We are a start-up that equips materials laboratories. Their technicians need to cut glass, crystal and ceramic samples into small squares, and today they send them out and wait for weeks. They need a benchtop, computer-controlled wet dicing saw. Several pilot laboratories are waiting for the first machines.

Users wax a sample to a 100 x 100 x 2 mm glass plate at a hot plate, cut it into strips, turn it by a quarter and cut again. They buy diamond blades of 101.6 x 0.35 mm with a 12.7 mm bore. For setting up, they want to move every axis by hand. One latching stop must cut motion and water, and the blade must not sink when power goes.

Our controller stands apart. It drives three two-phase stepper motors (24 V, 2 A a phase) by counting steps, and supplies 48 V for the blade. A circulating pump gives 0.2 bar through 6 mm tube; the return is 12 mm hose.

| Need | Target or limit |
|---|---|
| Volume | 50 a year |
| Unit cost, without controller | €6,000 |
| Tooling money | €3,000 |
| Space, with all that moves | 850 wide, 650 deep, 700 mm high |
| Mass, for two people to lift | 40 kg |
| Sample, cut through anywhere | 90 mm square, 10 mm thick |
| Blade usable down to | 92 mm diameter |
| Load on the work holder | 2 kg, and a 50 N push |
| Blade rim | at least 14 m/s, with 8 N of cutting force |
| Cutting feed; return | 1 to 50 mm/min; at least 4 mm/s |
| Smallest step | 0.005 mm |
| Squareness after a quarter turn | 0.1 degree |
| Water at the blade | at least 1 l/min |
| Power | 380 W |

**Design reasoning**

**What one cut asks of the slides**

I start at the blade. At 10 mm depth, a blade of 50.8 mm radius reaches √(50.8² − 40.8²) = 30 mm to each side of its lowest point. To clear a 90 mm sample, the feed must therefore run 45 + 30 = 75 mm each way. I give X 200 mm, which carries the holder from 110 mm left of the blade to 90 mm right. Y needs 45 mm each way and gets 100 mm in all. Z gets 106 mm: 26 down, for cutting and wear, and 80 up, for loading.

The first choice is what moves. A bridge over a fixed table would have to span the turned glass plate, 141 mm across its corners, with guides on both sides to align and keep dry. I move the work instead, on a cross slide under a tray that catches the water, and hang the head on a fixed column. Each axis then has one guide. The price is overhang: the blade runs 134 mm ahead of the column's guide face and 72 mm to the left of its middle.

**Screws that stay where they are**

Ball screws and rails would run more freely, but a 4 mm lead gives 0.01 mm per half step, twice the limit. The head, about 5.5 kg, would also turn such a screw with 54 N × 4 mm / 2π = 0.034 N m once power is off, so I would want a brake. Rolled screws of 1 mm lead give 0.0025 mm and lock themselves. With 60 degree dovetails they are also the cheaper choice, and the €6,000 aim settles it. Brass gibs with three set screws take up the guides' play. Each screw has a bronze drive nut and a brass nut against backlash.

X and Y have M6 x 1 screws, which pass on about 22% of the work put in. A NEMA 23 stepper running at 0.35 N m gives 0.35 × 2π / 0.001 × 0.22 = 480 N; I rate it at 400 N. The need is the 50 N push plus some 14 N of friction under 7 kg, and gib drag. Z has an M10 x 1 screw at about 15%, good for 300 N against the head's 54 N.

Peak thrust is 800 N at 300 rpm, but a stall at slow feed can give 0.9 × 2π / 0.001 × 0.22 = 1,240 N. The matched angular contact bearings carry 1,400 N; less friction would use up that margin, so the stall thrust must be measured and the motor current set to suit. The mounts' two M4 screws see more than half the thrust each, because they sit 11 mm off the axis. On the X table the mount tips about an edge 16 mm from the axis, so each takes 1,240 × 16 / 5 / 2 = 1,984 N, or 226 MPa. Stainless screws of class 70 hold that, with a yield point of 450 MPa; the parts list must still name the class.

The motors have shafts at both ends, so a handwheel on each rear shaft gives the hand setting. The column is steel: its section is only 42 x 25 mm, and the screw's pocket takes part of that. Bed, saddle and table are milled 6061, anodised.

**Getting 8 N to a thin rim**

A 180 W, 6,000 rpm DC motor gives 0.286 N m. Coupled directly, that is 0.286 / 0.0508 = 5.6 N at the rim, too little. A 2:1 V-belt on 28 and 56 mm pulleys gives 0.55 N m after losses, so 10.8 N at 3,000 rpm. It also lets the 84 mm motor lie behind the headstock, 81 mm above the spindle's axis. Slots in its steel bracket tension the belt.

The spindle runs in two sealed 6004 bearings, 68 mm apart. The front outer ring is clamped, so the blade has no end float; a wave spring loads the rear one with 100 N. A screwed-in arbor carries the blade by its 12.7 mm bore, between two 42 mm flanges.

**Turning the sample square**

A ring on a fixed pivot turns to any angle, over a scale with 5 degree marks. On its 35 mm radius, 0.1 degree is 0.06 mm, too fine to set by eye. The quarter turn therefore comes from the removable carrier. Two 4 mm dowels, 40 mm from the centre, enter holes 0.03 mm larger, so two seatings differ by at most 0.03 / 40 rad = 0.04 degree.

To set the blade parallel to the feed, the column base swivels about one dowel, and two jack screws push on the other.

**Water, leads and the stop**

One tube feeds a nozzle at the blade's rim, another the guard's crown. The tray drains through a hose into the pan, which has its own outlet for the 12 mm hose. O-rings seal the screws through the pan's floor. The slides have no seals: the overhanging tray and a clear cover over the X drive keep most of the water off X and Y. The rest carries grit, so a wear test must show whether the guides need wipers. Guard, hood and three splash walls are clear acrylic, so that the user sees the cut.

Leads end at five sockets under the pan, with slack loops for the moving motors. The red mushroom at the front closes the water valve and opens the contactor loop for all four drives and the pump.

**Fifty a year without a mould**

One mould could take the whole tooling budget, so I print the belt cover, pulley cup and speed housing in PA12. Blocks and plates are milled, round pieces turned, and sheet is laser cut and bent. The pan is the dearest piece in metal: a 23 kg plate becomes about 13 kg. It gives bed and column one flat, dowelled base, and a casting would need a pattern. Motors, bearings, belt, blade, fittings and screws are bought.

**Building and serving it**

Bed and column base go on the pan's dowels first, then saddle, table and column. Each screw, journal, bearing pair and mount is built aside and wound into its nut; the mount is tightened with the nut close by, so that the nut centres it. Head, tray, holder and walls follow. For a blade change, the hood is swung open, three thumb screws free the guard's face, and a 5 mm key holds the arbor while its nut is turned.

**Against the brief**

- Volume and tooling: no piece needs a mould or casting pattern. Fixtures are not costed.
- Unit cost: not costed. Pieces, bought parts, assembly and fixtures must be priced before release. Sliding screws, dovetails and printed covers serve it.
- Space: met. About 750 x 550 mm with X at its right stop, and 619 mm high as the hood swings over with the head raised.
- Mass: 30 to 35 kg by estimate; to be weighed.
- Sample: met, 90 mm square and 10 mm thick, down to a 92 mm blade. Hood, nozzle and knob stand at least 17 mm above a new blade's lowest point: 10 mm of sample and 4.8 mm of wear take 14.8 mm, which leaves 2.2 mm for the wax and the cut into the glass. At 11.8 mm, just under 7 mm of sample would pass with a 92 mm blade. The arm does stand at 11.8 mm, but its front is 69 mm behind the blade, so only cuts within 21 mm of the sample's front edge bring the sample under it, and a half turn of the carrier puts that edge at the rear.
- Blade down to 92 mm: met; the travel reaches the glass down to 90 mm.
- Holder load: the drives have the force. The thumb screw's grip against turning is to be tested.
- Rim: force met, with 10.8 N or more. Speed met new, at 16 m/s; the 14.5 m/s at 92 mm leaves only 3% for belt slip and motor speed, so it is to be measured, and the spindle pulley made smaller if it falls short.
- Feed and return: met. The screws turn at 1 to 50 rpm for 1 to 50 mm/min, and at 300 rpm for 5 mm/s.
- Step: met, 0.0025 mm.
- Squareness: 0.04 degree from dowel play; hole positions are to be tested.
- Water: 1.2 l/min by estimate; to be tested.
- Power: the spindle takes 48 × 4.7 = 226 W, which leaves 154 W for the steppers; to be tested.
- Stop and sinking: the screws hold the head without power. The stop's circuit is to be tested.

Three more weak spots remain open. There are no encoders or limit switches, so lost steps go unnoticed; each axis needs a reference switch, and I have yet to ask the buyer whether the controller can read it. The lower Z stop leaves travel for wear, so a wrong depth setting can send a new blade 3.8 mm into the 5 mm carrier; that stop must become adjustable to the blade's diameter. The front has no wall, and some spray will come out there; a hand can also reach the running blade, so the guarding is missed. A clear lift-off panel must close the front, with a switch that stops blade and feeds while the panel is off; it must take longer to free than the blade runs on, which has to be tested. It has to stand ahead of the tray, which comes 6 mm past the pan's front edge, drain into the pan, and leave the red mushroom and the Y handwheel outside. It adds some mass and cost. I have yet to work out its fixing, its drain past the Y motor, and a switch circuit that doesn't lose the steppers' count each time the panel comes off. If a blade breaks in the carrier, its pieces fly sideways, so whether hood and side walls hold them has to be tested too.

The model below still has the open front. I won't release it for building until that is closed.

design.py (build123d, millimetres) builds the pieces and their assembly, and ends with product, the parts list, where each made piece names the folder of its shop programs. Its other words: bodies: what moves as one, the first standing still; joins: how the copies of a body hold; joints: a tree, each at 0 in the pose drawn; holds_by: the pair that keeps a setting, or hand, or load; stops: copies that meet at the end of a range; couples: gears, screws, belts and cables; cables: drawn only; order: each copy with the way it comes from, and how far; show: about six seconds of the product at work; in_place: wound, tied or threaded where it sits; carries: the load of its use; yearly: how many are made in a year; spec: the ratings, loads, sizes and flows of such a product; drives: what moves each axis; tools: tool points with their payload. Part 1 of 4:

FILE: design.py
"""Benchtop wet dicing saw: three stepper slides on dovetails and a belt-driven horizontal spindle.

The controller stands in a box of its own; the machine's leads end at five sockets under the pan.
"""
import math

from build123d import *


# ---- Threads and screws (ISO 261, ISO 273, ISO 4762, ISO 7380)
PITCH = {3: 0.5, 4: 0.7, 5: 0.8, 6: 1, 8: 1.25, 10: 1.5}
CORE = {3: 2.5, 4: 3.3, 5: 4.2, 6: 5, 8: 6.8, 10: 8.5}
CLEAR = {3: 3.4, 4: 4.5, 5: 5.5, 6: 6.6, 8: 9}
SINK = {3: 6, 4: 7.5, 5: 9.5, 6: 11, 8: 14.5}
CAP_HEAD = {3: 5.5, 4: 7, 5: 8.5, 6: 10, 8: 13}
CAP_KEY = {3: 2.5, 4: 3, 5: 4, 6: 5, 8: 6}
SMALL_KEY = {3: 2, 4: 2.5, 5: 3}
WASHER_T, M3_WASHER_T = 0.8, 0.5
LEAD_IN = 0.5
SLIP = 0.02  # off the shaft, in a reamed or bored hole
DOWEL_D, DOWEL_L, DOWEL_DEEP = 5, 16, 8
DOWEL_ROOM = DOWEL_L - DOWEL_DEEP + 1
PIN_D = 4  # the dowels of tray and carrier
SEAL_CORD, SEAL_DEEP = 1.5, 1.15  # O-rings, squeezed 23%
SEAL_BORE = {5: 6, 6: 7, 8: 10}  # by the screw that they seal
SEAL_SEAT = {d: bore + 2 * SEAL_CORD + 0.5 for d, bore in SEAL_BORE.items()}
INSERT_D, INSERT_L = 4, 6  # M3, heat-set

# ---- Base pan, feet and walls
PAN_W, PAN_D, PAN_H, PAN_R = 600, 400, 35, 12
PAN_Z = 70
PAN_FLOOR, PAN_RIM, PAN_INNER_R = 18, 12, 7.5
FLOOR_Z = PAN_Z + PAN_FLOOR
INNER_X, INNER_Y = PAN_W / 2 - PAN_RIM, PAN_D / 2 - PAN_RIM
FEET = [(sx * 275, sy * 172) for sy in (-1, 1) for sx in (-1, 1)]
FOOT_PAD, FOOT_IN = 50, 10
PAN_DRAIN, DRAIN_THREAD = (190, -130), 12  # M12 x 1
OUTLET_IN, OUTLET_DROP, OUTLET_TAIL = 10, 12, 28
WALL_T, WALL_H, WALL_SETBACK, WALL_NOTCH = 5, 385, 2, 8
WALL_SCREW_Z = 10
SIDE_SCREWS, REAR_SCREWS = (-140, 0, 140), (-240, -150, 150, 240)
WINDOW_Y, WINDOW_Z = (-160, 55), (16, 119)
REAR_NOTCH_X, REAR_NOTCH_Z = (-28, 82), 248
LEAD_HOLES, LEAD_HOLE_D = [(-190, 34), (42, 40)], 20  # a lead's socket passes through
INLET_AT, INLET_THREAD = (-45, 48), 12
NAME_PLATE, COLUMN_PLATE, PLATE_T = (96, 28), (54, 35), 0.5
NAME_PLATE_X, COLUMN_PLATE_AT = 234, (151, 125)
PANEL_X, PANEL_Y, PANEL_W, PANEL_DROP, PANEL_FOOT, PANEL_T = 170, 110, 150, 42, 26, 2
PANEL_SOCKETS, PANEL_SOCKET_Z = (-58, -29, 0, 29, 58), -26
PANEL_SCREWS = [(-16, -44), (-16, 44)]
VALVE_X, VALVE_Y, VALVE_Z = -264, -138, 125
VALVE_BODY, VALVE_BLOCK_H = (26, 44, 30), 22
VALVE_SCREWS = [(8, -14), (-8, 14)]
VALVE_STROKE, VALVE_PORTS = 4, [(6.5, 8), (6.5, -7), (-6, -7)]
STOP_LEAD_D, STOP_LEAD_AT = 5, (VALVE_Y, VALVE_Z - FLOOR_Z)  # the stop's lead leaves through the left wall

Y_SCREW_X, Y_SCREW_Z, Y_END = -30, 143, -136
X_SCREW_Y, X_SCREW_Z, X_END = -63, 170, 206
Z_SCREW_X, Z_SCREW_Y, Z_END = 92, 105, 460
# Y carries the holder's centre 50 to each side of the blade; Z takes a new blade 5.8 below the work, which is what it may wear.
X_RANGE, Y_RANGE, Z_RANGE, LEAD = (-125, 75), (-34, 66), (-26, 80), 1

# ---- Dovetails, 60 degrees
DOVE_H, DOVE_LAND, DOVE_SLOPE = 8, 0.4, math.tan(math.radians(30))
WAY_W, COLUMN_W = 50, 42
WAY_PLAY, CHEEK_H = 0.04, 7.5
GIB_T, GIB_GAP, GIB_DIMPLE_D, GIB_DIMPLE = 4, 0.3, 4.2, 1.6
SHORT_GIB_SCREWS, LONG_GIB_SCREWS, GIB_SCREW_L = (-26, 0, 26), (-40, 0, 40), 16
SCREW_DEPTH = 7  # from the way face to the screw
CHANNEL_W, CHANNEL_PAST = 17, 7.5
BOSS_W, BOSS_L, BOSS_PAST = 15, 26, 7
STOP_Y, STOP_R = 30, CAP_HEAD[4] / 2

SLIDE_W = 70
BED_L, BED_H = 305, Y_SCREW_Z + SCREW_DEPTH - FLOOR_Z
BED_POCKETS, BED_POCKET = (-58, -152.5, -247), (70, 58, 40)
BED_SCREWS = [(x, y) for x in (-12, -293) for y in (-25, 25)]
BED_DOWELS, BED_SINK = [(-105, 0), (-200, 0)], 7
BED_SLOT = (DOWEL_D + 2, DOWEL_D + 2 * SLIP)  # the front dowel places the bed, and the rear one, in this slot, only aims it
TABLE_L, TABLE_H = 330, 23
SLOT_Y, SLOT_NECK, SLOT_LIP, SLOT_W, SLOT_H = 20, 8, 3, 12, 4
SADDLE_L, SADDLE_W, SADDLE_RELIEF = 110, 78, 2
SADDLE_WEB = X_SCREW_Z - Y_SCREW_Z - 2 * SCREW_DEPTH
X_BOSS = 37
NUT_D, NUT_FLANGE_D = 10, 12
DRIVE_NUT_L, DRIVE_NUT_FLANGE, BACKLASH_NUT_L, BACKLASH_NUT_FLANGE = 14, 2, 9, 3
NUT_SCREWS, NUT_SCREW_WELL, NUT_KEY_HOLE = (-6, 8.5), 7, 5
X_CHANNEL_L = X_END - (Y_SCREW_X + X_BOSS - BOSS_L / 2 - DRIVE_NUT_FLANGE - X_RANGE[1])

# ---- Column and Z slide
COLUMN_L, COLUMN_D, COLUMN_FRONT = 330, 25, 87
COLUMN_BODY = COLUMN_W - 2 * DOVE_H * DOVE_SLOPE
COLUMN_SCREWS, COLUMN_SINK = (150, 225), 6.5
COLUMN_POCKET, COLUMN_POCKET_W, COLUMN_POCKET_PAST = (-170, -14), 20, 8.5  # the Z nut travels in it
RISER_W, RISER_D, RISER_H, RISER_CHAMFER, RISER_SLOT = 50, 70, 157, 35, 2
RISER_Y = COLUMN_FRONT + COLUMN_D - RISER_SLOT
RISER_SCREWS, RISER_SINK = [(0, 21), (0, 47)], 9
# To set the blade parallel to X, the column swivels half a degree about the front dowel: two opposed set screws push on the rear one,
# 0.01 degree for 5 degrees of the key, and keep the setting while the M8 screws are tightened.
RISER_DOWELS, JACK_HOLE, JACK_Z, JACK_L, JACK_WELL = [(0, 8), (0, 62)], 7, 4.5, 12, 10
CLIP_AT, CLIP_T, CLIP_REACH, Z_LEAD_D = (20, 140), 2.4, 10, 4.5
HEAD_Z, Z_SADDLE_W, Z_SADDLE_WEB, Z_SADDLE_BACK = 320, 66, 15, 25.5
TONGUE_W, TONGUE_H, TONGUE_SLOT = 10, 3, 3.3
ARM_SCREWS = [(x, z) for z in (-17, 17) for x in (-12, 12)]
Z_NUT_Z, Z_NUT_H, Z_NUT_T, Z_BOSS_W, Z_BOSS_PAST = 25, 22, 7.5, 18, 8
Z_NUT_SCREWS = [(x, z) for z in (-5.5, 5.5) for x in (-27, 27)]
Z_BACKLASH_D, Z_BACKLASH_L, Z_BACKLASH_FLANGE, Z_BACKLASH_SEAT, Z_LOCK_Z = 13, 7, (16, 2.5), 8, 7.5

# ---- Drive unit: z runs along the screw from the slide's end to the handwheel
STEP_W, STEP_HOLES, STEP_PILOT, STEP_SHAFT = 56.4, 47.14, 38.1, 6.35  # NEMA 23
STEP_CAP, STEP_STACK, STEP_REAR, STEP_FLANGE, STEP_NOTCH = 10, 32, 14, 5, 18.6
STEP_L = STEP_CAP + STEP_STACK + STEP_REAR
STEP_FRONT_SHAFT, STEP_REAR_SHAFT, SHAFT_FLAT = 20.6, 21, 0.5
STEP_SCREWS = [(sx * STEP_HOLES / 2, sy * STEP_HOLES / 2) for sx in (1, -1) for sy in (1, -1)]
MOUNT_L, MOUNT_FLANGE, MOUNT_W, MOUNT_BLANK, MOUNT_SMALL, MOUNT_LARGE = 47, 6, 57, 78, 43, 51
MOUNT_SHOULDER, MOUNT_RECESS, MOUNT_ACCESS = 2.3, 18.5, 6
MOUNT_SPREAD, MOUNT_OFFSET = (-10, 10), 11
THRUST_BORE, THRUST_D, THRUST_W, THRUST_RING, THRUST_ABUTMENT = 10, 22, 6, 14, 13  # 7900A5, good for 1400 N along the axis
SHIM_BORE, SHIM_T = 16, 0.2  # DIN 988 16 x 22 under the outer rings, chosen in steps of 0.05 to suit the pair's width
THRUST_Z = MOUNT_SHOULDER + SHIM_T
THRUST_SEAT, THRUST_TOP = THRUST_BORE + 0.01, THRUST_Z + 2 * THRUST_W
THRUST_NIP = 0.03  # shimmed to 0.01 to 0.06: the retainer nips the outer rings and then lies on the mount's web
MOUNT_WEB = THRUST_TOP - THRUST_NIP
RETAINER_D, RETAINER_T = 37.8, 3
COUPLING_Z, COUPLING_THREAD, COUPLING_TAPPED = (0.5, 25), (13.3, 18.7), 12.5
OLDHAM_D, OLDHAM_L, OLDHAM_HUB = 17, 20, 6.6
OLDHAM_Z = COUPLING_THREAD[1]
OLDHAM_SCREWS = (OLDHAM_HUB / 2, OLDHAM_L - OLDHAM_HUB / 2)
SCREW_IN, SCREW_STUB, JAM_NUT_H = 10.5, 16, 3
PRELOAD_D, PRELOAD_H, PRELOAD_SLOT = 16, 4, 1.5
X_SCREW_L, Y_SCREW_L, Z_SCREW_L = 295, 175, 170
SCREW_D, Z_SCREW_D = 6, 10
HUB_D, DIAL_D, DIAL_Z, DIAL_TICKS, DIAL_HOLE = 16, 25, (1, 18), 20, 4.2
WHEEL_D, Z_WHEEL_D, WHEEL_BACK, WHEEL_FACE, WHEEL_RIM, WHEEL_DISH = 51, 63, 19.5, 24.5, 4, 2.5
Z_WHEEL_CONE, Z_WHEEL_BOSS, WHEEL_CAP = 32, (18, 1.5), (14, 1.5)
WHEEL_SCREW_Z, CRANK_ANGLE, CRANK_R, Z_CRANK_R = 12, 35, 17.5, 26
CRANK_L, CRANK_D, CRANK_FOOT, CRANK_SEAT = 28, 15, 9, 20
PLUG_OFFSET, PLUG_THREAD, PLUG_HOLE, PLUG_BRACKET_T = 40, 16, 16.3, 2
SPLASH_L, SPLASH_T, SPLASH_FRONT, SPLASH_TOP, SPLASH_HEM = 130, 2, -55, 29, 2  # inside, from the X screw
SPLASH_FRONT_R, SPLASH_REAR_R = 22, 6
SPLASH_SCREWS, SPLASH_SCREW_Z = (22, 50), 11

# ---- Tray and holder
TRAY_AT, TRAY_Z = (20, -77), X_SCREW_Z - SCREW_DEPTH + TABLE_H
TRAY_W, TRAY_D, TRAY_H, TRAY_FLOOR, TRAY_FLARE, TRAY_CORNER = 252, 190, 15, 4, 13, 6
TRAY_DRAIN, ELBOW_DROP = (103, -35), 10
SPLASH_X = TRAY_AT[0] + TRAY_W / 2 + 0.3
HOSE_D, HOSE_BORE, BARB_D, HOSE_START, HOSE_NECK, HOSE_L = 16, 12, 12.4, 42, 30, 76
HOLDER_X = 35
HOLDER_FOOT, HOLDER_SCREWS = (110, 76, 10), [(x, y) for x in (-42, 42) for y in (-SLOT_Y, SLOT_Y)]
SLEEVE_D, SLEEVE_H, SEAL_RING_T = 9, 8, 1
T_NUT_L, T_NUT_PLAY = 100, 0.4  # one bar for each slot
TRAY_PIN_L, TRAY_PIN_UP = 14, 2  # a dowel in each slot stops the bar and keys the tray
TRAY_PIN_X = HOLDER_X + (T_NUT_L + PIN_D) / 2
RING_D, SCALE_H, RING_H = 70, 22, 25
SCALE_TICKS, TICK_L, TICK_D, TICK_DEPTH = 72, 6, 1.5, 0.3
PIVOT_SHANK, PIVOT_D, PIVOT_H, PIVOT_IN, PIVOT_THREAD, PIVOT_SINK = 24, 32, 17, 2, 11, 5.3
# The clamp screw's cone meets the upper flank of the pivot's V-groove, and so draws the ring down on the scale.
GROOVE_Z, GROOVE_W, GROOVE_D, CLAMP_Z, CLAMP_L, CLAMP_POINT = 8, 2.2, 28, 9, 25, 1
CLAMP_TIP = GROOVE_D / 2 + CLAMP_Z + CLAMP_POINT / 2 - GROOVE_Z - GROOVE_W / 2
PLATFORM_W, PLATFORM_T, PLATFORM_R, PLATFORM_SEAT, PLATFORM_PLAY = 92, 8, 10, 2, 0.2
PLATFORM_SCREWS, RING_SINK = [(x, y) for x in (-18, 18) for y in (-18, 18)], 10.5
PLATFORM_PIN_HOLE = PIN_D - 0.02  # the dowels, ISO 2338 m6, stay in the platform when the carrier is lifted
CARRIER_T, BACKING = 5, (100, 100, 2)
CARRIER_PIN_R, CARRIER_PIN_L, CARRIER_PIN_PLAY, CARRIER_SCREW_R, CARRIER_SCREW_L = 40, 12, 0.03, 46, 12
SCALE_Z = TRAY_Z + TRAY_FLOOR + HOLDER_FOOT[2]
RING_Z = SCALE_Z + SCALE_H + WAY_PLAY
PLATFORM_Z = RING_Z + RING_H - PLATFORM_SEAT
CARRIER_Z = PLATFORM_Z + PLATFORM_T
WORK_Z = CARRIER_Z + CARRIER_T + BACKING[2]

# ---- Head: z of its round pieces runs to the rear, from the headstock's front face
SPINDLE_X, SPINDLE_Z, STOCK_FRONT = 20, 331, -22
STOCK_W, STOCK_L = 56, 81
BEARING_BORE, BEARING_D, BEARING_W, BEARING_RING = 20, 42, 12, 27  # 6004-2RS
REAR_BEARING_Z = STOCK_L - BEARING_W - 1  # its outer ring floats, clear of the cap
WAVES, WAVE_D, WAVE_W, WAVE_T, WAVE_H, WAVE_PRESS = 4, 41, 3, 0.45, 2, 0.3
CAP_T, CAP_HOLE = 3, 34
CAP_SCREWS = [(x, z) for x in (-21, 21) for z in (-21, 21)]
STOCK_SCREWS, STOCK_SCREW_OFFSET = (51, 63), 20
ARM_FRONT, ARM_LEFT = 22, 10
ARM_SINK, ARM_FRONT_SINK, ARM_FOOT_SINK, ARM_HOLE = 27, 22, 5.5, 6.2
THROAT_H, THROAT_DEEP = 11, 5  # work 100 across and the turned glass's corners pass under the arm and the saddle's front edge
SPACER_SCREW_Y = 30
NOSE_D, NOSE_L, NOSE_COLLAR = 24, 16, (26, 2)
NOSE_BORE, NOSE_DEEP, NOSE_THREAD, NOSE_TAPPED = 12, 10, 10, 23  # a pilot, and M10 x 1 behind it
SPINDLE_NUT_D, SPINDLE_NUT_L, SPINDLE_NUT_FLATS, SPINDLE_NUT_FLAT_L = 30, 8.8, 27, 4
PULLEY_BORE, PULLEY_Z, PULLEY_L, PULLEY_FLAT = 16, 89, 18, 10
SPINDLE_WAIST = [(BEARING_BORE, 13), (BEARING_BORE - 1, 15), (BEARING_BORE - 1, 65), (BEARING_BORE, 67)]
SPINDLE_RELIEF, SPINDLE_RELIEF_D, FLAT_DEEP, CENTRE_D = (77.5, 79.5), 18.4, 1, 4
SLINGER_D, SLINGER_T, SLINGER_HUB, SLINGER_L = 40, 2, 30, 7
SLINGER_Z = -NOSE_COLLAR[1] - SLINGER_L
ARBOR_COLLAR, BLADE_BORE, ARBOR_THREAD, ARBOR_L = (22, 3), 12.7, 12, 24  # the seat takes the standard 1/2 inch bore of a blade
ARBOR_PITCH, ARBOR_THREAD_END, ARBOR_CONE, ARBOR_CONE_ANGLE = 1.25, -14.6, -12.7, 20  # the thread runs out, and a cone lifts the blade to its seat
ARBOR_SEAT = ARBOR_CONE + (BLADE_BORE - SLIP - ARBOR_THREAD) / 2 / math.tan(math.radians(ARBOR_CONE_ANGLE))
ARBOR_TAIL, ARBOR_RELIEF, ARBOR_RELIEF_D = 21, (9, 11), 8.4
ARBOR_KEY, ARBOR_KEY_DEEP, ARBOR_PILOT = 5, 6, (5.2, 8)  # a hex key holds it while the nut is turned
FLANGE_D, FLANGE_T, FLANGE_RIM = 42, 6, 3
BLADE_D, BLADE_T = 101.6, 0.35
BLADE_Z = -(NOSE_L + ARBOR_COLLAR[1] + FLANGE_T)
BELT_CENTRES, SPINDLE_PULLEY, MOTOR_PULLEY = 81, 56, 28  # pitch diameters
BELT_W, BELT_H, BELT_TOP = 5.3, 4, 1  # section Y, ISO 4184, by its datum width
GROOVE_ANGLE, GROOVE_ABOVE, GROOVE_DEEP = 32, 1.6, 4.7  # ISO 4183, section Y on pulleys up to 60
PULLEY_RIM, PULLEY_SCREW_Z = 10, 14
MOTOR_Z = SPINDLE_Z + BELT_CENTRES
MOTOR_D, MOTOR_L, MOTOR_FRONT, MOTOR_SHAFT = 84, 132, 90, 10
MOTOR_SCREWS = [(x, z) for x in (-26, 26) for z in (-22, 22)]
STANDOFF_D, STANDOFF_L, MOTOR_SINK = 8, 28, 4.2
MOTOR_PLATE_X, MOTOR_PLATE_Z, MOTOR_PLATE_T, MOTOR_PLATE_R = (-45, 50), (-45, 45), 8, 40
MOTOR_PLATE_Y = MOTOR_FRONT - STANDOFF_L - MOTOR_PLATE_T
BRACKET_T, BRACKET_W, BRACKET_FOOT, BRACKET_H, BRACKET_SKIRT = 5, 52, 52, 100, 22
BRACKET_TOP, BRACKET_WAIST, BRACKET_R = (-10, 7), 22, 7.5
BRACKET_SLOTS, BRACKET_SLOT_X = (33, 89), -1.5
BELT_TAKE_UP = (-8, 3)  # down to fit the belt, up as it wears
BRACKET_SCREWS = [(x, y) for x in (-19, 19) for y in (-45, -32)]
COVER_WALL, COVER_L, COVER_SPLIT, COVER_BOSS, COVER_SINK = 2.5, STANDOFF_L - 0.5, -27, 8, 3.2
CUP_D, CUP_Z = 76, -BELT_CENTRES - BELT_TAKE_UP[1]
COVER_SCREWS, CUP_SCREWS = [(-36, 0), (36, 0)], [(-34, -32), (34, -32)]
HOUSING, HOUSING_Y, HOUSING_Z, HOUSING_WALL, HOUSING_FLOOR = (44, 110, 90), 91, 410, 2.5, 3
HOUSING_SCREWS = (-36, 12)
LUG_Y, LUG_W, LUG_H, DUCT_X, DUCT_D, DUCT_BORE = (-48, 14), 14, 13, -6.5, 12, 7.5
DUCT_Z, DUCT_END = HOUSING[2] / 2 + DUCT_D / 2 + 1, LUG_Y[1] + LUG_W
GRIP_D, GRIP_L = 9.5, 9
HOUSING_GLAND = (-24, 34)
LID_T, LID_SCREWS = 2, [(y, z) for y in (-50, 50) for z in (-40, 40)]
BOARD, BOARD_Y, BOARD_POST = (60, 68, 1.6), -13, 8
BOARD_HOLES = [(x, y) for x in (-26, 26) for y in (-30, 30)]
BOARD_SUPPLY, BOARD_MOTOR, BOARD_SIGNAL = (-24, -12), (2, 28), (-14, -29)
TAPPING_D, TAPPING_PILOT = 2.9, 2.3

# ---- Guard, hood and nozzle
GUARD_R, GUARD_WALL, GUARD_DEEP, GUARD_SHEET, GUARD_BELOW = 65, 4, 37, 3, 24
CROWN_ANGLE, GUARD_HOLE = 135, SLINGER_D + 2  # the guard comes off over the slinger
POST_D, POST_THREAD, GUARD_KNOB = 6, 9, (8, 4)
POST_R = GUARD_R - GUARD_WALL - POST_D / 2 - 0.2
BUSH_D, BUSH_L, BUSH_FLANGE = SEAL_BORE[6], GUARD_SHEET + SEAL_DEEP, (11, 1)
GUARD_BACK_Y = STOCK_FRONT - CAP_T
GUARD_L = GUARD_DEEP + 2 * GUARD_SHEET
HINGE_ANGLE, HINGE_R, HINGE_W, HINGE_BORE = 75, 70, 11, 4.2
HOOD_AT, HOOD_R, HOOD_TO, HOOD_CHORD = (42, -9), 78, 96, (-33, 112)
HOOD_FROM = -18  # its lower edge stays 17 above the blade's lowest point, for 10 of work under a worn blade
CHORD_ANGLE, CHORD_R = sum(HOOD_CHORD) / 2, HOOD_R * math.cos(math.radians(HOOD_CHORD[1] - HOOD_CHORD[0]) / 2)
CHORD_OFFSET = CHORD_R + HOOD_AT[0] * math.cos(math.radians(CHORD_ANGLE)) + HOOD_AT[1] * math.sin(math.radians(CHORD_ANGLE))
HOOD_STOP = CHORD_ANGLE - math.degrees(math.acos((CHORD_OFFSET - GUARD_KNOB[0] / 2 - SLIP) / POST_R))  # the shut hood lies on this screw's head
GUARD_SCREWS = (HOOD_STOP, 105, 195)
FRICTION_T, FRICTION_SET = 1.5, 1.25  # free and squeezed
HOOD_W = WASHER_T + GUARD_L + FRICTION_SET
HOOD_RANGE = (0, 183)  # from a screw head of the guard's face, over the top, to the drum
CROWN_HOLE, CROWN_THREAD = 5.2, 8
NOZZLE_ARM, NOZZLE_FOOT, NOZZLE_H, NOZZLE_Z = (58, 15), (8, 38), 20, 328
NOZZLE_SCREWS, NOZZLE_REACH, NOZZLE_SETBACK = (22, 32), 48, 1
PIPE_D, PIPE_WALL, PIPE_R, PIPE_HOLE = 4, 1, 10, 4.1
PIPE_RUNS, PIPE_AIM = (48, 6, 19), 82  # the tip stays 17 above the blade's lowest point, and passes under the guard
KNOB_REACH = 12  # so that the knob clears the work in the deepest cut

UP = (Align.CENTER, Align.CENTER, Align.MIN)
DOWN = (Align.CENTER, Align.CENTER, Align.MAX)
CUT = Mode.SUBTRACT
PX, PY, PZ, NX, NY, NZ = (1, 0, 0), (0, 1, 0), (0, 0, 1), (-1, 0, 0), (0, -1, 0), (0, 0, -1)


# ---- Features that the pieces share
def polar(radius, angle, centre=(0, 0)):
    return centre[0] + radius * math.cos(math.radians(angle)), centre[1] + radius * math.sin(math.radians(angle))


def on(point, way, across=None):
    """A place whose z points along way."""
    return Plane(point, x_dir=across, z_dir=way).location


def block(x, y, z, mode=Mode.ADD):
    """A box between two values on each axis."""
    with Locations((min(x), min(y), min(z))):
        Box(abs(x[1] - x[0]), abs(y[1] - y[0]), abs(z[1] - z[0]), align=Align.MIN, mode=mode)


def rod(points, way, d, length, mode=Mode.ADD):
    with Locations(*[on(p, way) for p in points]):
        Cylinder(d / 2, length, align=UP, mode=mode)


def drilled(points, way, d, depth):
    rod(points, way, d, depth, CUT)


def tapped(points, way, d, depth):
    """A blind thread, with its core hole two pitches deeper."""
    drilled(points, way, d, depth)
    drilled(points, way, CORE[d], depth + 2 * PITCH[d])


def counterbored(points, way, d, sink, depth):
    drilled(points, way, SINK[d], sink)
    drilled(points, way, CLEAR[d], depth)


def turned(*corners):
    """Revolves an outline of (diameter, z) about z."""
    with BuildSketch(Plane.XZ, mode=Mode.PRIVATE) as half:
        Polygon(*[(d / 2, z) for d, z in corners], align=None)
    revolve(half.sketch, Axis.Z)


def prism(corners, plane, length, mode=Mode.ADD):
    with BuildSketch(plane, mode=Mode.PRIVATE) as outline:
        Polygon(*corners, align=None)
    extrude(outline.sketch, length, dir=plane.z_dir, mode=mode)


def hexagon(across, z0, z1, mode=Mode.ADD):
    prism([polar(across / math.sqrt(3), 60 * k) for k in range(6)], Plane.XY.offset(z0), z1 - z0, mode)


def outside(d, z0, z1, c0=LEAD_IN, c1=LEAD_IN):
    """A rising run of an outline along a shaft, with its ends chamfered."""
    return ([(d - 2 * c0, z0)] if c0 else []) + [(d, z0 + c0), (d, z1 - c1)] + ([(d - 2 * c1, z1)] if c1 else [])


def inside(d, z1, z0, c1=LEAD_IN, c0=LEAD_IN):
    """A falling run of an outline along a bore, with its mouths chamfered."""
    return ([(d + 2 * c1, z1)] if c1 else []) + [(d, z1 - c1), (d, z0 + c0)] + ([(d + 2 * c0, z0)] if c0 else [])


def ticks(d, count, z, way):
    drilled([(*polar(d / 2 + TICK_D / 2 - TICK_DEPTH, 360 * k / count), z) for k in range(count)], way, TICK_D, TICK_L)


def male_way(width):
    """Half the dovetail of a slide, across and below its way face."""
    return [(width / 2 - DOVE_LAND, 0), (width / 2 - DOVE_LAND, -DOVE_LAND / DOVE_SLOPE), (width / 2 - DOVE_H * DOVE_SLOPE, -DOVE_H)]


def both_sides(half):
    return half + [(-u, v) for u, v in reversed(half)]


def female_way(width, deep):
    """The room for a dovetail and, on the plus side, its gib; the way face lies at WAY_PLAY."""
    wide, mouth = width / 2 + WAY_PLAY, width / 2 + WAY_PLAY - (CHEEK_H - 0.7) * DOVE_SLOPE
    side = [(wide + WAY_PLAY * DOVE_SLOPE, WAY_PLAY), (mouth, 0.7 - CHEEK_H), (mouth, -deep)]
    return [(u + GIB_T, v) for u, v in side] + [(-u, v) for u, v in reversed(side)]


def gib_seat(width):
    """How far from the slide's middle the gib screws bear."""
    return width / 2 + WAY_PLAY - CHEEK_H / 2 * DOVE_SLOPE + GIB_T - GIB_DIMPLE


def mount_holes(screw_z, way):
    """The two M4 threads for a motor mount, in a slide's end."""
    tapped([(0, y, screw_z + way * MOUNT_OFFSET) for y in MOUNT_SPREAD], NX, 4, 10)


# ---- Pan, walls and what stands on them
def make_base_pan():
    bed = lambda points: [(Y_SCREW_X + y, Y_END - x) for x, y in points]
    riser = lambda points: [(Z_SCREW_X + x, RISER_Y + y) for x, y in points]
    with BuildPart() as pan:
        with BuildSketch():
            RectangleRounded(PAN_W, PAN_D, PAN_R)
        extrude(amount=PAN_H)
        with BuildSketch(Plane.XY.offset(PAN_FLOOR)):
            RectangleRounded(2 * INNER_X, 2 * INNER_Y, PAN_INNER_R)
        extrude(amount=PAN_H, mode=CUT)
        tapped([(x, y, 0) for x, y in FEET], PZ, 10, FOOT_IN + 2.5)
        counterbored([(x, y, 0) for x, y in bed(BED_SCREWS)], PZ, 6, BED_SINK, PAN_FLOOR)
        counterbored([(x, y, 0) for x, y in riser(RISER_SCREWS)], PZ, 8, RISER_SINK, PAN_FLOOR)
        drilled([(x, y, PAN_FLOOR) for x, y in bed(BED_SCREWS)], NZ, SEAL_SEAT[6], SEAL_DEEP)
        drilled([(x, y, PAN_FLOOR) for x, y in riser(RISER_SCREWS)], NZ, SEAL_SEAT[8], SEAL_DEEP)
        drilled([(x, y, PAN_FLOOR) for x, y in bed(BED_DOWELS) + riser(RISER_DOWELS)], NZ, DOWEL_D, DOWEL_DEEP)
        tapped([(PANEL_X + x, PANEL_Y + y, 0) for x, y in PANEL_SCREWS], PZ, 4, 10)
        tapped([(VALVE_X + x, VALVE_Y + y, PAN_FLOOR) for x, y in VALVE_SCREWS], NZ, 4, 10)
        drilled([(*PAN_DRAIN, 0)], PZ, DRAIN_THREAD, PAN_FLOOR)
        height = PAN_FLOOR + WALL_SCREW_Z  # tapped from outside, right through the rim
        drilled([(x, y, height) for x in (INNER_X, -PAN_W / 2) for y in SIDE_SCREWS], PX, 4, PAN_RIM)
        drilled([(x, INNER_Y, height) for x in REAR_SCREWS], PY, 4, PAN_RIM)
    return pan.part


def wall_outline(u0, u1, notch0, notch1):
    """A wall, with its lower corners notched for the pan's round corners."""
    high = PAN_H - PAN_FLOOR + 1
    return [(u0 + notch0, 0), (u1 - notch1, 0), (u1 - notch1, high), (u1, high), (u1, WALL_H), (u0, WALL_H), (u0, high), (u0 + notch0, high)]


def side_wall():
    prism(wall_outline(WALL_SETBACK - INNER_Y, INNER_Y - WALL_T, WALL_NOTCH - WALL_SETBACK, WALL_NOTCH - WALL_T), Plane.XY, WALL_T)
    drilled([(y, WALL_SCREW_Z, 0) for y in SIDE_SCREWS], PZ, CLEAR[4], WALL_T)


def make_left_wall():
    with BuildPart() as wall:
        side_wall()
        drilled([(*INLET_AT, 0)], PZ, INLET_THREAD + 0.3, WALL_T)
        drilled([(*STOP_LEAD_AT, 0)], PZ, LEAD_HOLE_D, WALL_T)
    return wall.part


def make_right_wall():
    with BuildPart() as wall:
        side_wall()
        with BuildSketch():  # the X motor and its plug travel in this window
            with Locations((sum(WINDOW_Y) / 2, sum(WINDOW_Z) / 2)):
                RectangleRounded(WINDOW_Y[1] - WINDOW_Y[0], WINDOW_Z[1] - WINDOW_Z[0], 3)
        extrude(amount=WALL_T, mode=CUT)
    return wall.part


def make_rear_wall():
    with BuildPart() as wall:
        prism(wall_outline(-INNER_X, INNER_X, WALL_NOTCH, WALL_NOTCH), Plane.XY, WALL_T)
        with BuildSketch():  # the spindle motor travels in this notch
            with Locations((sum(REAR_NOTCH_X) / 2, WALL_H)):
                RectangleRounded(REAR_NOTCH_X[1] - REAR_NOTCH_X[0], 2 * (WALL_H - REAR_NOTCH_Z), 6)
        extrude(amount=WALL_T, mode=CUT)
        drilled([(x, WALL_SCREW_Z, 0) for x in REAR_SCREWS], PZ, CLEAR[4], WALL_T)
        drilled([(x, z, 0) for x, z in LEAD_HOLES], PZ, LEAD_HOLE_D, WALL_T)
    return wall.part


def blank_plate(size):
    with BuildPart() as plate:
        with BuildSketch():
            RectangleRounded(*size, 1)
        extrude(amount=PLATE_T)
    return plate.part


def make_name_plate():
    return blank_plate(NAME_PLATE)


def make_column_plate():
    return blank_plate(COLUMN_PLATE)


def make_socket_bracket():
    with BuildPart() as bracket:
        with BuildSketch(Plane.XZ) as section:
            Polygon((0, 0), (-PANEL_FOOT, 0), (-PANEL_FOOT, -PANEL_T), (-PANEL_T, -PANEL_T), (-PANEL_T, -PANEL_DROP), (0, -PANEL_DROP), align=None)
            fillet(section.vertices().sort_by_distance((0, 0))[0], 2 * PANEL_T)
            fillet(section.vertices().sort_by_distance((-PANEL_T, -PANEL_T))[0], PANEL_T)
        extrude(amount=PANEL_W / 2, both=True)
        drilled([(x, y, 0) for x, y in PANEL_SCREWS], NZ, CLEAR[4], PANEL_T)
        drilled([(0, y, PANEL_SOCKET_Z) for y in PANEL_SOCKETS], NX, PLUG_HOLE, PANEL_T)
    return bracket.part


def make_valve_block():
    with BuildPart() as riser:
        with BuildSketch():
            RectangleRounded(*VALVE_BODY[:2], 2)
        extrude(amount=VALVE_BLOCK_H)
        drilled([(x, y, 0) for x, y in VALVE_SCREWS], PZ, CLEAR[4], VALVE_BLOCK_H)
    return riser.part


# ---- Slides: x runs along the screw to the motor's end at 0, and the way face is z = 0
def make_y_bed():
    with BuildPart() as bed:
        prism(both_sides(male_way(WAY_W) + [(SLIDE_W / 2, -DOVE_H), (SLIDE_W / 2, -BED_H)]), Plane.YZ.offset(-BED_L), BED_L)
        block((-BED_L, 0), (-CHANNEL_W / 2, CHANNEL_W / 2), (-SCREW_DEPTH - CHANNEL_PAST, 0), CUT)
        with BuildSketch(Plane.XY.offset(-BED_H)):
            with Locations(*[(x, 0) for x in BED_POCKETS]):
                RectangleRounded(*BED_POCKET[:2], 10)
        extrude(amount=BED_POCKET[2], mode=CUT)
        tapped([(x, y, -BED_H) for x, y in BED_SCREWS], PZ, 6, 16)
        drilled([(*BED_DOWELS[0], -BED_H)], PZ, DOWEL_D, DOWEL_ROOM)
        with BuildSketch(Plane.XY.offset(-BED_H)):
            with Locations(BED_DOWELS[1]):
                SlotOverall(*BED_SLOT)
        extrude(amount=DOWEL_ROOM, mode=CUT)
        tapped([(Y_END - Y_STOP, STOP_Y, -DOVE_H)], NZ, 4, 10)
        mount_holes(-SCREW_DEPTH, -1)
    return bed.part


def make_x_table():
    with BuildPart() as table:
        prism(both_sides(male_way(WAY_W) + [(SLIDE_W / 2, -DOVE_H), (SLIDE_W / 2, -TABLE_H)]), Plane.YZ.offset(-TABLE_L), TABLE_L)
        with BuildSketch():  # the channel's closed end is the stop of the feed to the right
            RectangleRounded(2 * X_CHANNEL_L, CHANNEL_W, 2.6)
        extrude(amount=-SCREW_DEPTH - CHANNEL_PAST, mode=CUT)
        for y in (-SLOT_Y, SLOT_Y):
            block((-TABLE_L, 0), (y - SLOT_NECK / 2, y + SLOT_NECK / 2), (-TABLE_H, SLOT_LIP - TABLE_H), CUT)
            block((-TABLE_L, 0), (y - SLOT_W / 2, y + SLOT_W / 2), (SLOT_LIP - TABLE_H, SLOT_LIP + SLOT_H - TABLE_H), CUT)
        tapped([(X_STOP - X_END, STOP_Y, -DOVE_H)], NZ, 4, 9.5)
        drilled([(Y_SCREW_X - X_RANGE[1] - X_END, NUT_SCREWS[1], 0)], NZ, NUT_KEY_HOLE, TABLE_H)  # at the right stop, a key reaches the Y backlash nut's screw
        floor = SLOT_LIP + SLOT_H - TABLE_H
        drilled([(TRAY_PIN_X - X_END, y, floor) for y in (-SLOT_Y, SLOT_Y)], PZ, PIN_D, TRAY_PIN_L - TRAY_PIN_UP - SLOT_LIP - SLOT_H)
        drilled([(SPLASH_X + x - X_END, -SLIDE_W / 2, -SCREW_DEPTH - SPLASH_SCREW_Z) for x in SPLASH_SCREWS], PY, 3, SLIDE_W / 2 - SLOT_Y)
        mount_holes(-SCREW_DEPTH, -1)
    return table.part


def make_cross_saddle():
    """Its origin is the middle of the Y bed's way face."""
    half, top = SADDLE_W / 2, SADDLE_WEB + CHEEK_H
    with BuildPart() as saddle:
        block((-half, half), (-half, half), (-CHEEK_H, SADDLE_RELIEF))
        block((-SADDLE_L / 2, SADDLE_L / 2), (-half, half), (SADDLE_RELIEF, top))
        prism([(-u, v) for u, v in female_way(WAY_W, CHEEK_H)], Plane.XZ.offset(-half), SADDLE_W, CUT)
        prism([(u, SADDLE_WEB - v) for u, v in female_way(WAY_W, CHEEK_H)], Plane.YZ.offset(-SADDLE_L / 2), SADDLE_L, CUT)
        # a boss for each pair of nuts, standing in the slide's channel
        block((-BOSS_W / 2, BOSS_W / 2), (-BOSS_L / 2, BOSS_L / 2), (-SCREW_DEPTH - BOSS_PAST, 1))
        block((X_BOSS - BOSS_L / 2, X_BOSS + BOSS_L / 2), (-BOSS_W / 2, BOSS_W / 2), (SADDLE_WEB - 1, SADDLE_WEB + SCREW_DEPTH + BOSS_PAST))
        drilled([(0, -BOSS_L / 2, -SCREW_DEPTH)], PY, NUT_D, BOSS_L)
        drilled([(X_BOSS - BOSS_L / 2, 0, SADDLE_WEB + SCREW_DEPTH)], PX, NUT_D, BOSS_L)
        drilled([(0, -y, SADDLE_WEB) for y in NUT_SCREWS], NZ, 4, SADDLE_WEB + SCREW_DEPTH)
        drilled([(0, -y, SADDLE_WEB) for y in NUT_SCREWS], NZ, CLEAR[4], NUT_SCREW_WELL)
        drilled([(X_BOSS + x, 0, -CHEEK_H) for x in NUT_SCREWS], PZ, 4, CHEEK_H + SADDLE_WEB + SCREW_DEPTH)
        drilled([(X_BOSS + x, 0, -CHEEK_H) for x in NUT_SCREWS], PZ, CLEAR[4], CHEEK_H + NUT_SCREW_WELL)
        drilled([(-half, y, -CHEEK_H / 2) for y in SHORT_GIB_SCREWS], PX, 4, half - WAY_W / 2 + 1)
        drilled([(x, half, SADDLE_WEB + CHEEK_H / 2) for x in LONG_GIB_SCREWS], NY, 4, half - WAY_W / 2 + 1)
    return saddle.part


def gib_section():
    """Its origin lies on the dovetail's wide edge; it slides in with GIB_GAP of play, which its screws take up."""
    top, low, thick = -GIB_GAP, GIB_GAP - CHEEK_H, GIB_T - GIB_GAP
    return [(low * DOVE_SLOPE, low), (low * DOVE_SLOPE + thick, low), (top * DOVE_SLOPE + thick, top), (top * DOVE_SLOPE, top)]


def gib(length, screws):
    with BuildPart() as strip:
        prism(gib_section(), Plane.YZ.offset(-length / 2), length)
        drilled([(x, gib_seat(0) - WAY_PLAY, -CHEEK_H / 2) for x in screws], PY, GIB_DIMPLE_D, GIB_T)
    return strip.part


def make_short_gib():
    return gib(SADDLE_W, SHORT_GIB_SCREWS)


def make_long_gib():
    return gib(SADDLE_L, LONG_GIB_SCREWS)


def screw_nut(length, flange, d=NUT_D, flange_d=NUT_FLANGE_D, screw=SCREW_D):
    with BuildPart() as nut:
        turned(*outside(flange_d, -flange, 0, 0.3, 0), *outside(d - SLIP, 0, length, 0), *inside(screw, length, -flange, 0.3, 0.3))
    return nut.part


def make_drive_nut():
    return screw_nut(DRIVE_NUT_L, DRIVE_NUT_FLANGE)


def make_backlash_nut():
    """With its set screw loose, the lead screw draws it up to the boss until the play is gone."""
    return screw_nut(BACKLASH_NUT_L, BACKLASH_NUT_FLANGE)


def lead_screw(d, length):
    """Rolled, with a lead of 1; the M6 end that a jam nut locks in the coupling lies at z = 0."""
    with BuildPart() as screw:
        if d == SCREW_D:
            rod([(0, 0, 0)], NZ, d, length)
        else:
            turned((0, -length), *outside(d, -length, -SCREW_STUB, 0, 0), *outside(SCREW_D, -SCREW_STUB, 0, 0), (0, 0))
    return screw.part


def make_x_screw():
    return lead_screw(SCREW_D, X_SCREW_L)


def make_y_screw():
    return lead_screw(SCREW_D, Y_SCREW_L)


def make_z_screw():
    return lead_screw(Z_SCREW_D, Z_SCREW_L)


# ---- Column
def make_column_base():
    with BuildPart() as riser:
        prism([(0, 0), (RISER_D, 0), (RISER_D, RISER_H - RISER_CHAMFER), (RISER_D - RISER_CHAMFER, RISER_H), (0, RISER_H)], Plane.YZ.offset(-RISER_W / 2), RISER_W)
        block((-COLUMN_BODY / 2 - SLIP, COLUMN_BODY / 2 + SLIP), (0, RISER_SLOT), (0, RISER_H), CUT)
        tapped([(0, RISER_SLOT, z - FLOOR_Z) for z in COLUMN_SCREWS], PY, 6, 14)
        tapped([(x, y, 0) for x, y in RISER_SCREWS], PZ, 8, 19)
        tapped([(-RISER_W / 2, *CLIP_AT)], PX, 4, 10)
        for (x, y), d in zip(RISER_DOWELS, (DOWEL_D, JACK_HOLE)):
            drilled([(x, y, 0)], PZ, d, DOWEL_ROOM)
        jack = RISER_DOWELS[1][1]
        drilled([(-RISER_W / 2, jack, JACK_Z)], PX, 4, RISER_W)
        for side in (-1, 1):
            drilled([(side * RISER_W / 2, jack, JACK_Z)], (-side, 0, 0), CLEAR[4], JACK_WELL)
    return riser.part


def make_column():
    screw = COLUMN_FRONT - Z_SCREW_Y
    with BuildPart() as column:
        prism(both_sides(male_way(COLUMN_W) + [(COLUMN_BODY / 2, -COLUMN_D)]), Plane.YZ.offset(-COLUMN_L), COLUMN_L)
        low, high = COLUMN_POCKET
        with BuildSketch(Plane.XY.offset(-COLUMN_D)):  # the screw lies in the back
            with Locations(((low + high) / 2, 0)):
                RectangleRounded(high - low, COLUMN_POCKET_W, 7)
        extrude(amount=COLUMN_D + screw + COLUMN_POCKET_PAST, mode=CUT)
        block((low / 2, 0), (-CHANNEL_W / 2, CHANNEL_W / 2), (-COLUMN_D, screw + CHANNEL_PAST), CUT)
        counterbored([(z - Z_END, 0, 0) for z in COLUMN_SCREWS], NZ, 6, COLUMN_SINK, COLUMN_D)
        drilled([(Z_STOPS[1] - Z_END, 0, 0)], NZ, 4, COLUMN_D)
        tapped([(Z_STOPS[0] - Z_END, 0, 0)], NZ, 4, 10)
        mount_holes(screw, 1)
    return column.part


def make_z_saddle():
    """Its origin is the middle of the column's way face."""
    half = SADDLE_W / 2
    with BuildPart() as saddle:
        block((-Z_SADDLE_W / 2, Z_SADDLE_W / 2), (-Z_SADDLE_WEB, Z_SADDLE_BACK), (-half, half))
        prism([(u, -v) for u, v in female_way(COLUMN_W, Z_SADDLE_BACK)], Plane.XY.offset(-half), SADDLE_W, CUT)
        block((-Z_SADDLE_W / 2, Z_SADDLE_W / 2), (-Z_SADDLE_WEB, TONGUE_SLOT - Z_SADDLE_WEB), (-TONGUE_W / 2, TONGUE_W / 2), CUT)
        block((-Z_SADDLE_W / 2, Z_SADDLE_W / 2), (-Z_SADDLE_WEB, THROAT_DEEP - Z_SADDLE_WEB), (-half, THROAT_H - half), CUT)
        drilled([(x, -Z_SADDLE_WEB, z) for x, z in ARM_SCREWS], PY, 6, Z_SADDLE_WEB)
        tapped([(x, Z_SADDLE_BACK, Z_NUT_Z + z) for x, z in Z_NUT_SCREWS], NY, 4, 10)
        drilled([(Z_SADDLE_W / 2, CHEEK_H / 2, z) for z in SHORT_GIB_SCREWS], NX, 4, (Z_SADDLE_W - COLUMN_W) / 2 + 1)
    return saddle.part


def make_z_nut():
    """A bridge across the saddle's back, whose tongue carries the thread and the backlash nut's seat; its origin lies on the screw."""
    back = COLUMN_FRONT + Z_SADDLE_BACK - Z_SCREW_Y
    with BuildPart() as nut:
        block((-Z_SADDLE_W / 2, Z_SADDLE_W / 2), (back, back + Z_NUT_T), (-Z_NUT_H / 2, Z_NUT_H / 2))
        block((-Z_BOSS_W / 2, Z_BOSS_W / 2), (-Z_BOSS_PAST, back), (-Z_NUT_H / 2, Z_NUT_H / 2))
        drilled([(0, 0, Z_NUT_H / 2)], NZ, Z_SCREW_D, Z_NUT_H)
        drilled([(0, 0, Z_NUT_H / 2)], NZ, Z_BACKLASH_D, Z_BACKLASH_SEAT)
        drilled([(x, back, z) for x, z in Z_NUT_SCREWS], PY, CLEAR[4], Z_NUT_T)
        drilled([(0, 0, Z_LOCK_Z)], PY, 4, back + Z_NUT_T)
    return nut.part


def make_z_backlash_nut():
    """Its set screw clamps it in the Z nut's seat, not against the lead screw."""
    flange_d, flange = Z_BACKLASH_FLANGE
    return screw_nut(Z_BACKLASH_L, flange, Z_BACKLASH_D, flange_d, Z_SCREW_D)


# ---- Drive unit
def mount_outline():
    """The mount as turned, before its flange is made square; the motor's pilot and the bearings' seat are bored in one chucking."""
    neck = MOUNT_L - MOUNT_FLANGE
    return [(MOUNT_SMALL - 1, 0), (MOUNT_SMALL, LEAD_IN), (MOUNT_LARGE, neck), *outside(MOUNT_BLANK, neck, MOUNT_L),
            *inside(STEP_PILOT, MOUNT_L, MOUNT_WEB, LEAD_IN, 0), *inside(THRUST_D, MOUNT_WEB, MOUNT_SHOULDER, 0.3, 0), *inside(MOUNT_RECESS, MOUNT_SHOULDER, 0, 0)]


def make_motor_mount():
    """It floats on its two screws, which are tightened with the nut wound up close, so that the nut centres it."""
    with BuildPart() as mount:
        turned(*mount_outline())
        with BuildSketch():
            RectangleRounded(MOUNT_W, MOUNT_W, 5)
        extrude(amount=MOUNT_L, mode=Mode.INTERSECT)
        drilled([(x, y, MOUNT_L - MOUNT_FLANGE) for x, y in STEP_SCREWS], PZ, 4, MOUNT_FLANGE)
        drilled([(x, MOUNT_OFFSET, 0) for x in MOUNT_SPREAD], PZ, CLEAR[4], MOUNT_WEB)
        tapped([(x, -MOUNT_OFFSET, MOUNT_WEB) for x in MOUNT_SPREAD], NZ, 3, 8)
        drilled([(0, 0, OLDHAM_Z + OLDHAM_SCREWS[0])], PX, MOUNT_ACCESS, MOUNT_W)  # reaches the coupling's set screw
    return mount.part


def make_bearing_retainer():
    with BuildPart() as retainer:
        with BuildSketch():
            Circle(RETAINER_D / 2)
            Circle(MOUNT_RECESS / 2, mode=CUT)
        extrude(amount=RETAINER_T)
        drilled([(x, MOUNT_OFFSET, 0) for x in MOUNT_SPREAD], PZ, CLEAR[4], RETAINER_T)
        drilled([(x, -MOUNT_OFFSET, 0) for x in MOUNT_SPREAD], PZ, CLEAR[3], RETAINER_T)
    return retainer.part


def make_coupling():
    """The lead screw's journal: a shoulder, a seat for both bearings, M10 x 1 for the preload nut, and a stub for the Oldham coupling."""
    (low, high), (run_out, step) = COUPLING_Z, COUPLING_THREAD
    floor = COUPLING_TAPPED + 2 * LEAD
    with BuildPart() as coupling:
        turned(*outside(THRUST_ABUTMENT, low, THRUST_Z, 0.3, 0), (THRUST_SEAT, THRUST_Z), (THRUST_SEAT, run_out - 1), *outside(THRUST_BORE, run_out - LEAD_IN, step, 0),
               *outside(STEP_SHAFT - 0.01, step, high, 0, 0.3), (0, high), (0, floor), (CORE[6], floor), (CORE[6], COUPLING_TAPPED), *inside(SCREW_D, COUPLING_TAPPED, low, 0, 0.2))
        block((STEP_SHAFT / 2 - SHAFT_FLAT, STEP_SHAFT), (-STEP_SHAFT, STEP_SHAFT), (step + 1, high), CUT)
    return coupling.part


def make_preload_nut():
    """Clamps the inner rings together; the preload is ground into the pair."""
    with BuildPart() as nut:
        turned(*outside(PRELOAD_D, 0, PRELOAD_H - 1, 0.3, 0), (THRUST_ABUTMENT, PRELOAD_H - 1), (THRUST_ABUTMENT, PRELOAD_H), *inside(THRUST_BORE, PRELOAD_H, 0, 0.2, 0.2))
        block((-PRELOAD_D, PRELOAD_D), (-PRELOAD_SLOT, PRELOAD_SLOT), (0, PRELOAD_SLOT), CUT)  # for a slotted socket
    return nut.part


def handwheel(crank, hub, rim):
    """Its origin lies on the motor's rear face; rim is the outline from the dial to the disc's face, and hub the height at which its bore ends."""
    low = DIAL_Z[1] + 0.1
    with BuildPart() as wheel:
        turned(*outside(HUB_D - SLIP, DIAL_Z[0], low, LEAD_IN, 0), (DIAL_D, low), *rim, *inside(STEP_SHAFT, hub, DIAL_Z[0], 0.3, 0.3))
        drilled([(0, 0, WHEEL_SCREW_Z)], PX, 4, HUB_D)
        drilled([(*polar(crank, CRANK_ANGLE), WHEEL_FACE)], NZ, 4, WHEEL_FACE - low)
    return wheel.part

def make_handwheel():
    lip = WHEEL_FACE + WHEEL_DISH
    return handwheel(CRANK_R, WHEEL_FACE, [(DIAL_D + 3, WHEEL_BACK), (WHEEL_D - 8, WHEEL_BACK), *outside(WHEEL_D, lip - WHEEL_RIM, lip, 0, 0.8), (WHEEL_D - 4, lip), (WHEEL_D - 6, WHEEL_FACE)])


def make_z_handwheel():
    boss, high = Z_WHEEL_BOSS
    return handwheel(Z_CRANK_R, WHEEL_FACE + high, [(Z_WHEEL_CONE, WHEEL_BACK), *outside(Z_WHEEL_D, WHEEL_BACK, WHEEL_FACE, 1.5, 0.8), *outside(boss, WHEEL_FACE, WHEEL_FACE + high, 0)])


def make_dial_collar():
    low, high = DIAL_Z
    with BuildPart() as dial:
        turned(*outside(DIAL_D, low, low + TICK_L + 1, 0.3, 0), (DIAL_D - 2, low + TICK_L + 2), *outside(DIAL_D - 2, low + TICK_L + 3, high, 0, 0.3)[1:], *inside(HUB_D, high, low))
        ticks(DIAL_D, DIAL_TICKS, low, PZ)
        drilled([(0, 0, WHEEL_SCREW_Z)], PX, DIAL_HOLE, DIAL_D)  # the wheel's set screw stands in it and takes it along
    return dial.part


def make_crank_handle():
    with BuildPart() as handle:
        turned((CRANK_FOOT, 0), (CRANK_FOOT, 4), (CRANK_D, CRANK_L - 10), (CRANK_D, CRANK_L - 1), (CRANK_D - 2, CRANK_L),
               (SINK[4], CRANK_L), (SINK[4], CRANK_SEAT), (CLEAR[4], CRANK_SEAT), (CLEAR[4], 0))
    return handle.part


def make_plug_bracket():
    """Lies under two of the motor's screws and carries the socket of its lead."""
    corner, side = STEP_HOLES / 2, STEP_W / 2 + 0.5
    with BuildPart() as bracket:
        with BuildSketch() as outline:
            Polygon((4.2 - corner, corner + 4.2), (-corner - 7, corner + 4.2), (-PLUG_OFFSET - 12, 7), (-PLUG_OFFSET - 12, -7), (-corner - 7, -corner - 4.2), (4.2 - corner, -corner - 4.2),
                    (4.2 - corner, 4.2 - corner), (-side, 4.2 - corner), (-side, corner - 4.2), (4.2 - corner, corner - 4.2), align=None)
            fillet(outline.vertices().filter_by(lambda v: abs(v.X + side) > 0.1), 4)
        extrude(amount=PLUG_BRACKET_T)
        drilled([(-corner, y, 0) for y in (-corner, corner)], PZ, CLEAR[4], PLUG_BRACKET_T)
        drilled([(-PLUG_OFFSET, 0, 0)], PZ, PLUG_HOLE, PLUG_BRACKET_T)
    return bracket.part


def make_splash_cover():
    """Sheds what runs off the hood, when the tray is away to the left, past the X drive and its socket; its origin lies on the X screw, at the tray's rim."""
    with BuildPart() as splash:
        with BuildSketch(Plane.YZ) as section:
            for more, mode in ((SPLASH_T, Mode.ADD), (0, CUT)):
                front, rear, top = SPLASH_FRONT - more, SLIDE_W / 2 + more, SPLASH_TOP + more
                with BuildSketch(mode=Mode.PRIVATE) as arch:
                    Polygon((front, SPLASH_HEM), (rear, SPLASH_HEM), (rear, top), (front, top), align=None)
                    fillet(arch.vertices().sort_by_distance((front, top))[0], SPLASH_FRONT_R + more)
                    fillet(arch.vertices().sort_by_distance((rear, top))[0], SPLASH_REAR_R + more)
                add(arch.sketch, mode=mode)
        extrude(section.sketch, SPLASH_L, dir=PX)
        drilled([(x, SLIDE_W / 2, SPLASH_SCREW_Z) for x in SPLASH_SCREWS], PY, CLEAR[3], SPLASH_T)
    return splash.part


# ---- Tray and holder
def make_tray():
    floor = (TRAY_W - 2 * TRAY_FLARE, TRAY_D - 2 * TRAY_FLARE)
    rise = TRAY_H - TRAY_FLOOR
    with BuildPart() as tray:
        Box(TRAY_W, TRAY_D, TRAY_H, align=UP)
        chamfer(tray.edges().group_by(Axis.Z)[0], TRAY_FLARE)
        with BuildSketch(Plane.XY.offset(TRAY_FLOOR)):  # round corners inside
            RectangleRounded(*floor, TRAY_CORNER)
        with BuildSketch(Plane.XY.offset(TRAY_H)):
            RectangleRounded(floor[0] + 2 * rise, floor[1] + 2 * rise, TRAY_CORNER + rise)
        loft(ruled=True, mode=CUT)
        screws = [(HOLDER_X - TRAY_AT[0] + x, X_SCREW_Y - TRAY_AT[1] + y, TRAY_FLOOR) for x, y in HOLDER_SCREWS]
        drilled(screws, NZ, CLEAR[5], TRAY_FLOOR)
        drilled(screws, NZ, SEAL_SEAT[5], SEAL_DEEP)
        drilled([(TRAY_PIN_X - TRAY_AT[0], X_SCREW_Y - TRAY_AT[1] + y, 0) for y in (-SLOT_Y, SLOT_Y)], PZ, PIN_D + 0.1, TRAY_PIN_UP + 0.4)
        drilled([(*TRAY_DRAIN, 0)], PZ, DRAIN_THREAD, TRAY_FLOOR)
    return tray.part


def make_t_nut():
    """Its origin lies under the slot's lips."""
    with BuildPart() as nut:
        Box(T_NUT_L, SLOT_W - T_NUT_PLAY, SLOT_H - T_NUT_PLAY, align=DOWN)
        Box(T_NUT_L, SLOT_NECK - T_NUT_PLAY / 2, SLOT_LIP - T_NUT_PLAY, align=UP)
        drilled([(x, 0, SLOT_LIP) for x, y in HOLDER_SCREWS if y > 0], NZ, 5, SLOT_LIP + SLOT_H)
    return nut.part


def make_holder_foot():
    w, d, h = HOLDER_FOOT
    with BuildPart() as foot:
        with BuildSketch():
            RectangleRounded(w, d, 2)
        extrude(amount=h)
        drilled([(x, y, 0) for x, y in HOLDER_SCREWS], PZ, CLEAR[5], h)
        drilled([(0, 0, h)], NZ, PIVOT_SHANK, PIVOT_IN)
        counterbored([(0, 0, 0)], PZ, 5, PIVOT_SINK, h)
    return foot.part


def make_clamp_sleeve():
    with BuildPart() as sleeve:
        turned(*outside(SLEEVE_D, 0, SLEEVE_H, 0.3, 0.3), *inside(CLEAR[5], SLEEVE_H, 0, 0, 0))
    return sleeve.part


def make_holder_scale():
    with BuildPart() as scale:
        turned(*outside(RING_D, 0, SCALE_H, LEAD_IN, 0.3), *inside(PIVOT_SHANK, SCALE_H, 0))
        ticks(RING_D, SCALE_TICKS, SCALE_H, NZ)  # one each 5 degrees
    return scale.part


def pivot_groove():
    d = PIVOT_D - 2 * SLIP
    root, mouth = GROOVE_W / 2, (GROOVE_W + d - GROOVE_D) / 2
    return [(d, GROOVE_Z - mouth), (GROOVE_D, GROOVE_Z - root), (GROOVE_D, GROOVE_Z + root), (d, GROOVE_Z + mouth)]


def make_holder_pivot():
    """Its origin lies on the scale, which it clamps to the foot."""
    low, d = 0.3 - SCALE_H - PIVOT_IN, PIVOT_D - 2 * SLIP
    with BuildPart() as pivot:
        turned((0, low), *outside(PIVOT_SHANK - SLIP, low, 0, LEAD_IN, 0), (d, 0), *pivot_groove(), *outside(d, 0, PIVOT_H, 0)[1:], (0, PIVOT_H))
        tapped([(0, 0, low)], PZ, 5, PIVOT_THREAD)
    return pivot.part


def make_holder_ring():
    with BuildPart() as ring:
        turned(*outside(RING_D - SLIP, 0, RING_H, 0.3), *inside(PIVOT_D, RING_H, 0))
        counterbored([(x, y, 0) for x, y in PLATFORM_SCREWS], PZ, 4, RING_SINK, RING_H)
        drilled([(0, 0, CLAMP_Z)], NY, 4, RING_D)
        drilled([(0, -PIVOT_D / 2 - 10, CLAMP_Z)], NY, CLEAR[4], RING_D)
        drilled([(RING_D / 2 + TICK_D / 2 - TICK_DEPTH, 0, 0)], PZ, TICK_D, TICK_L)  # the index
    return ring.part


def carrier_pins(step):
    return [polar(CARRIER_PIN_R, a) for a in range(0, 360, step)]


def carrier_screws(step):
    return [polar(CARRIER_SCREW_R, a + 45) for a in range(0, 360, step)]


def make_platform():
    with BuildPart() as platform:
        with BuildSketch():
            RectangleRounded(PLATFORM_W, PLATFORM_W, PLATFORM_R)
        extrude(amount=PLATFORM_T)
        drilled([(0, 0, 0)], PZ, RING_D + PLATFORM_PLAY, PLATFORM_SEAT)
        drilled([(x, y, 0) for x, y in PLATFORM_SCREWS], PZ, 4, PLATFORM_T)
        drilled([(x, y, 0) for x, y in carrier_pins(180)], PZ, PLATFORM_PIN_HOLE, PLATFORM_T)
        drilled([(x, y, 0) for x, y in carrier_screws(180)], PZ, CLEAR[4], PLATFORM_T)
    return platform.part


def make_carrier():
    """Lifts off for the hot plate, where the glass and the work are waxed to it. Its holes repeat each quarter turn, which sets the cross cuts square within 0.04 degree."""
    with BuildPart() as carrier:
        with BuildSketch():
            RectangleRounded(PLATFORM_W, PLATFORM_W, PLATFORM_R)
        extrude(amount=CARRIER_T)
        drilled([(x, y, 0) for x, y in carrier_pins(90)], PZ, PIN_D + CARRIER_PIN_PLAY, CARRIER_T)
        drilled([(x, y, 0) for x, y in carrier_screws(90)], PZ, 4, CARRIER_T)
    return carrier.part
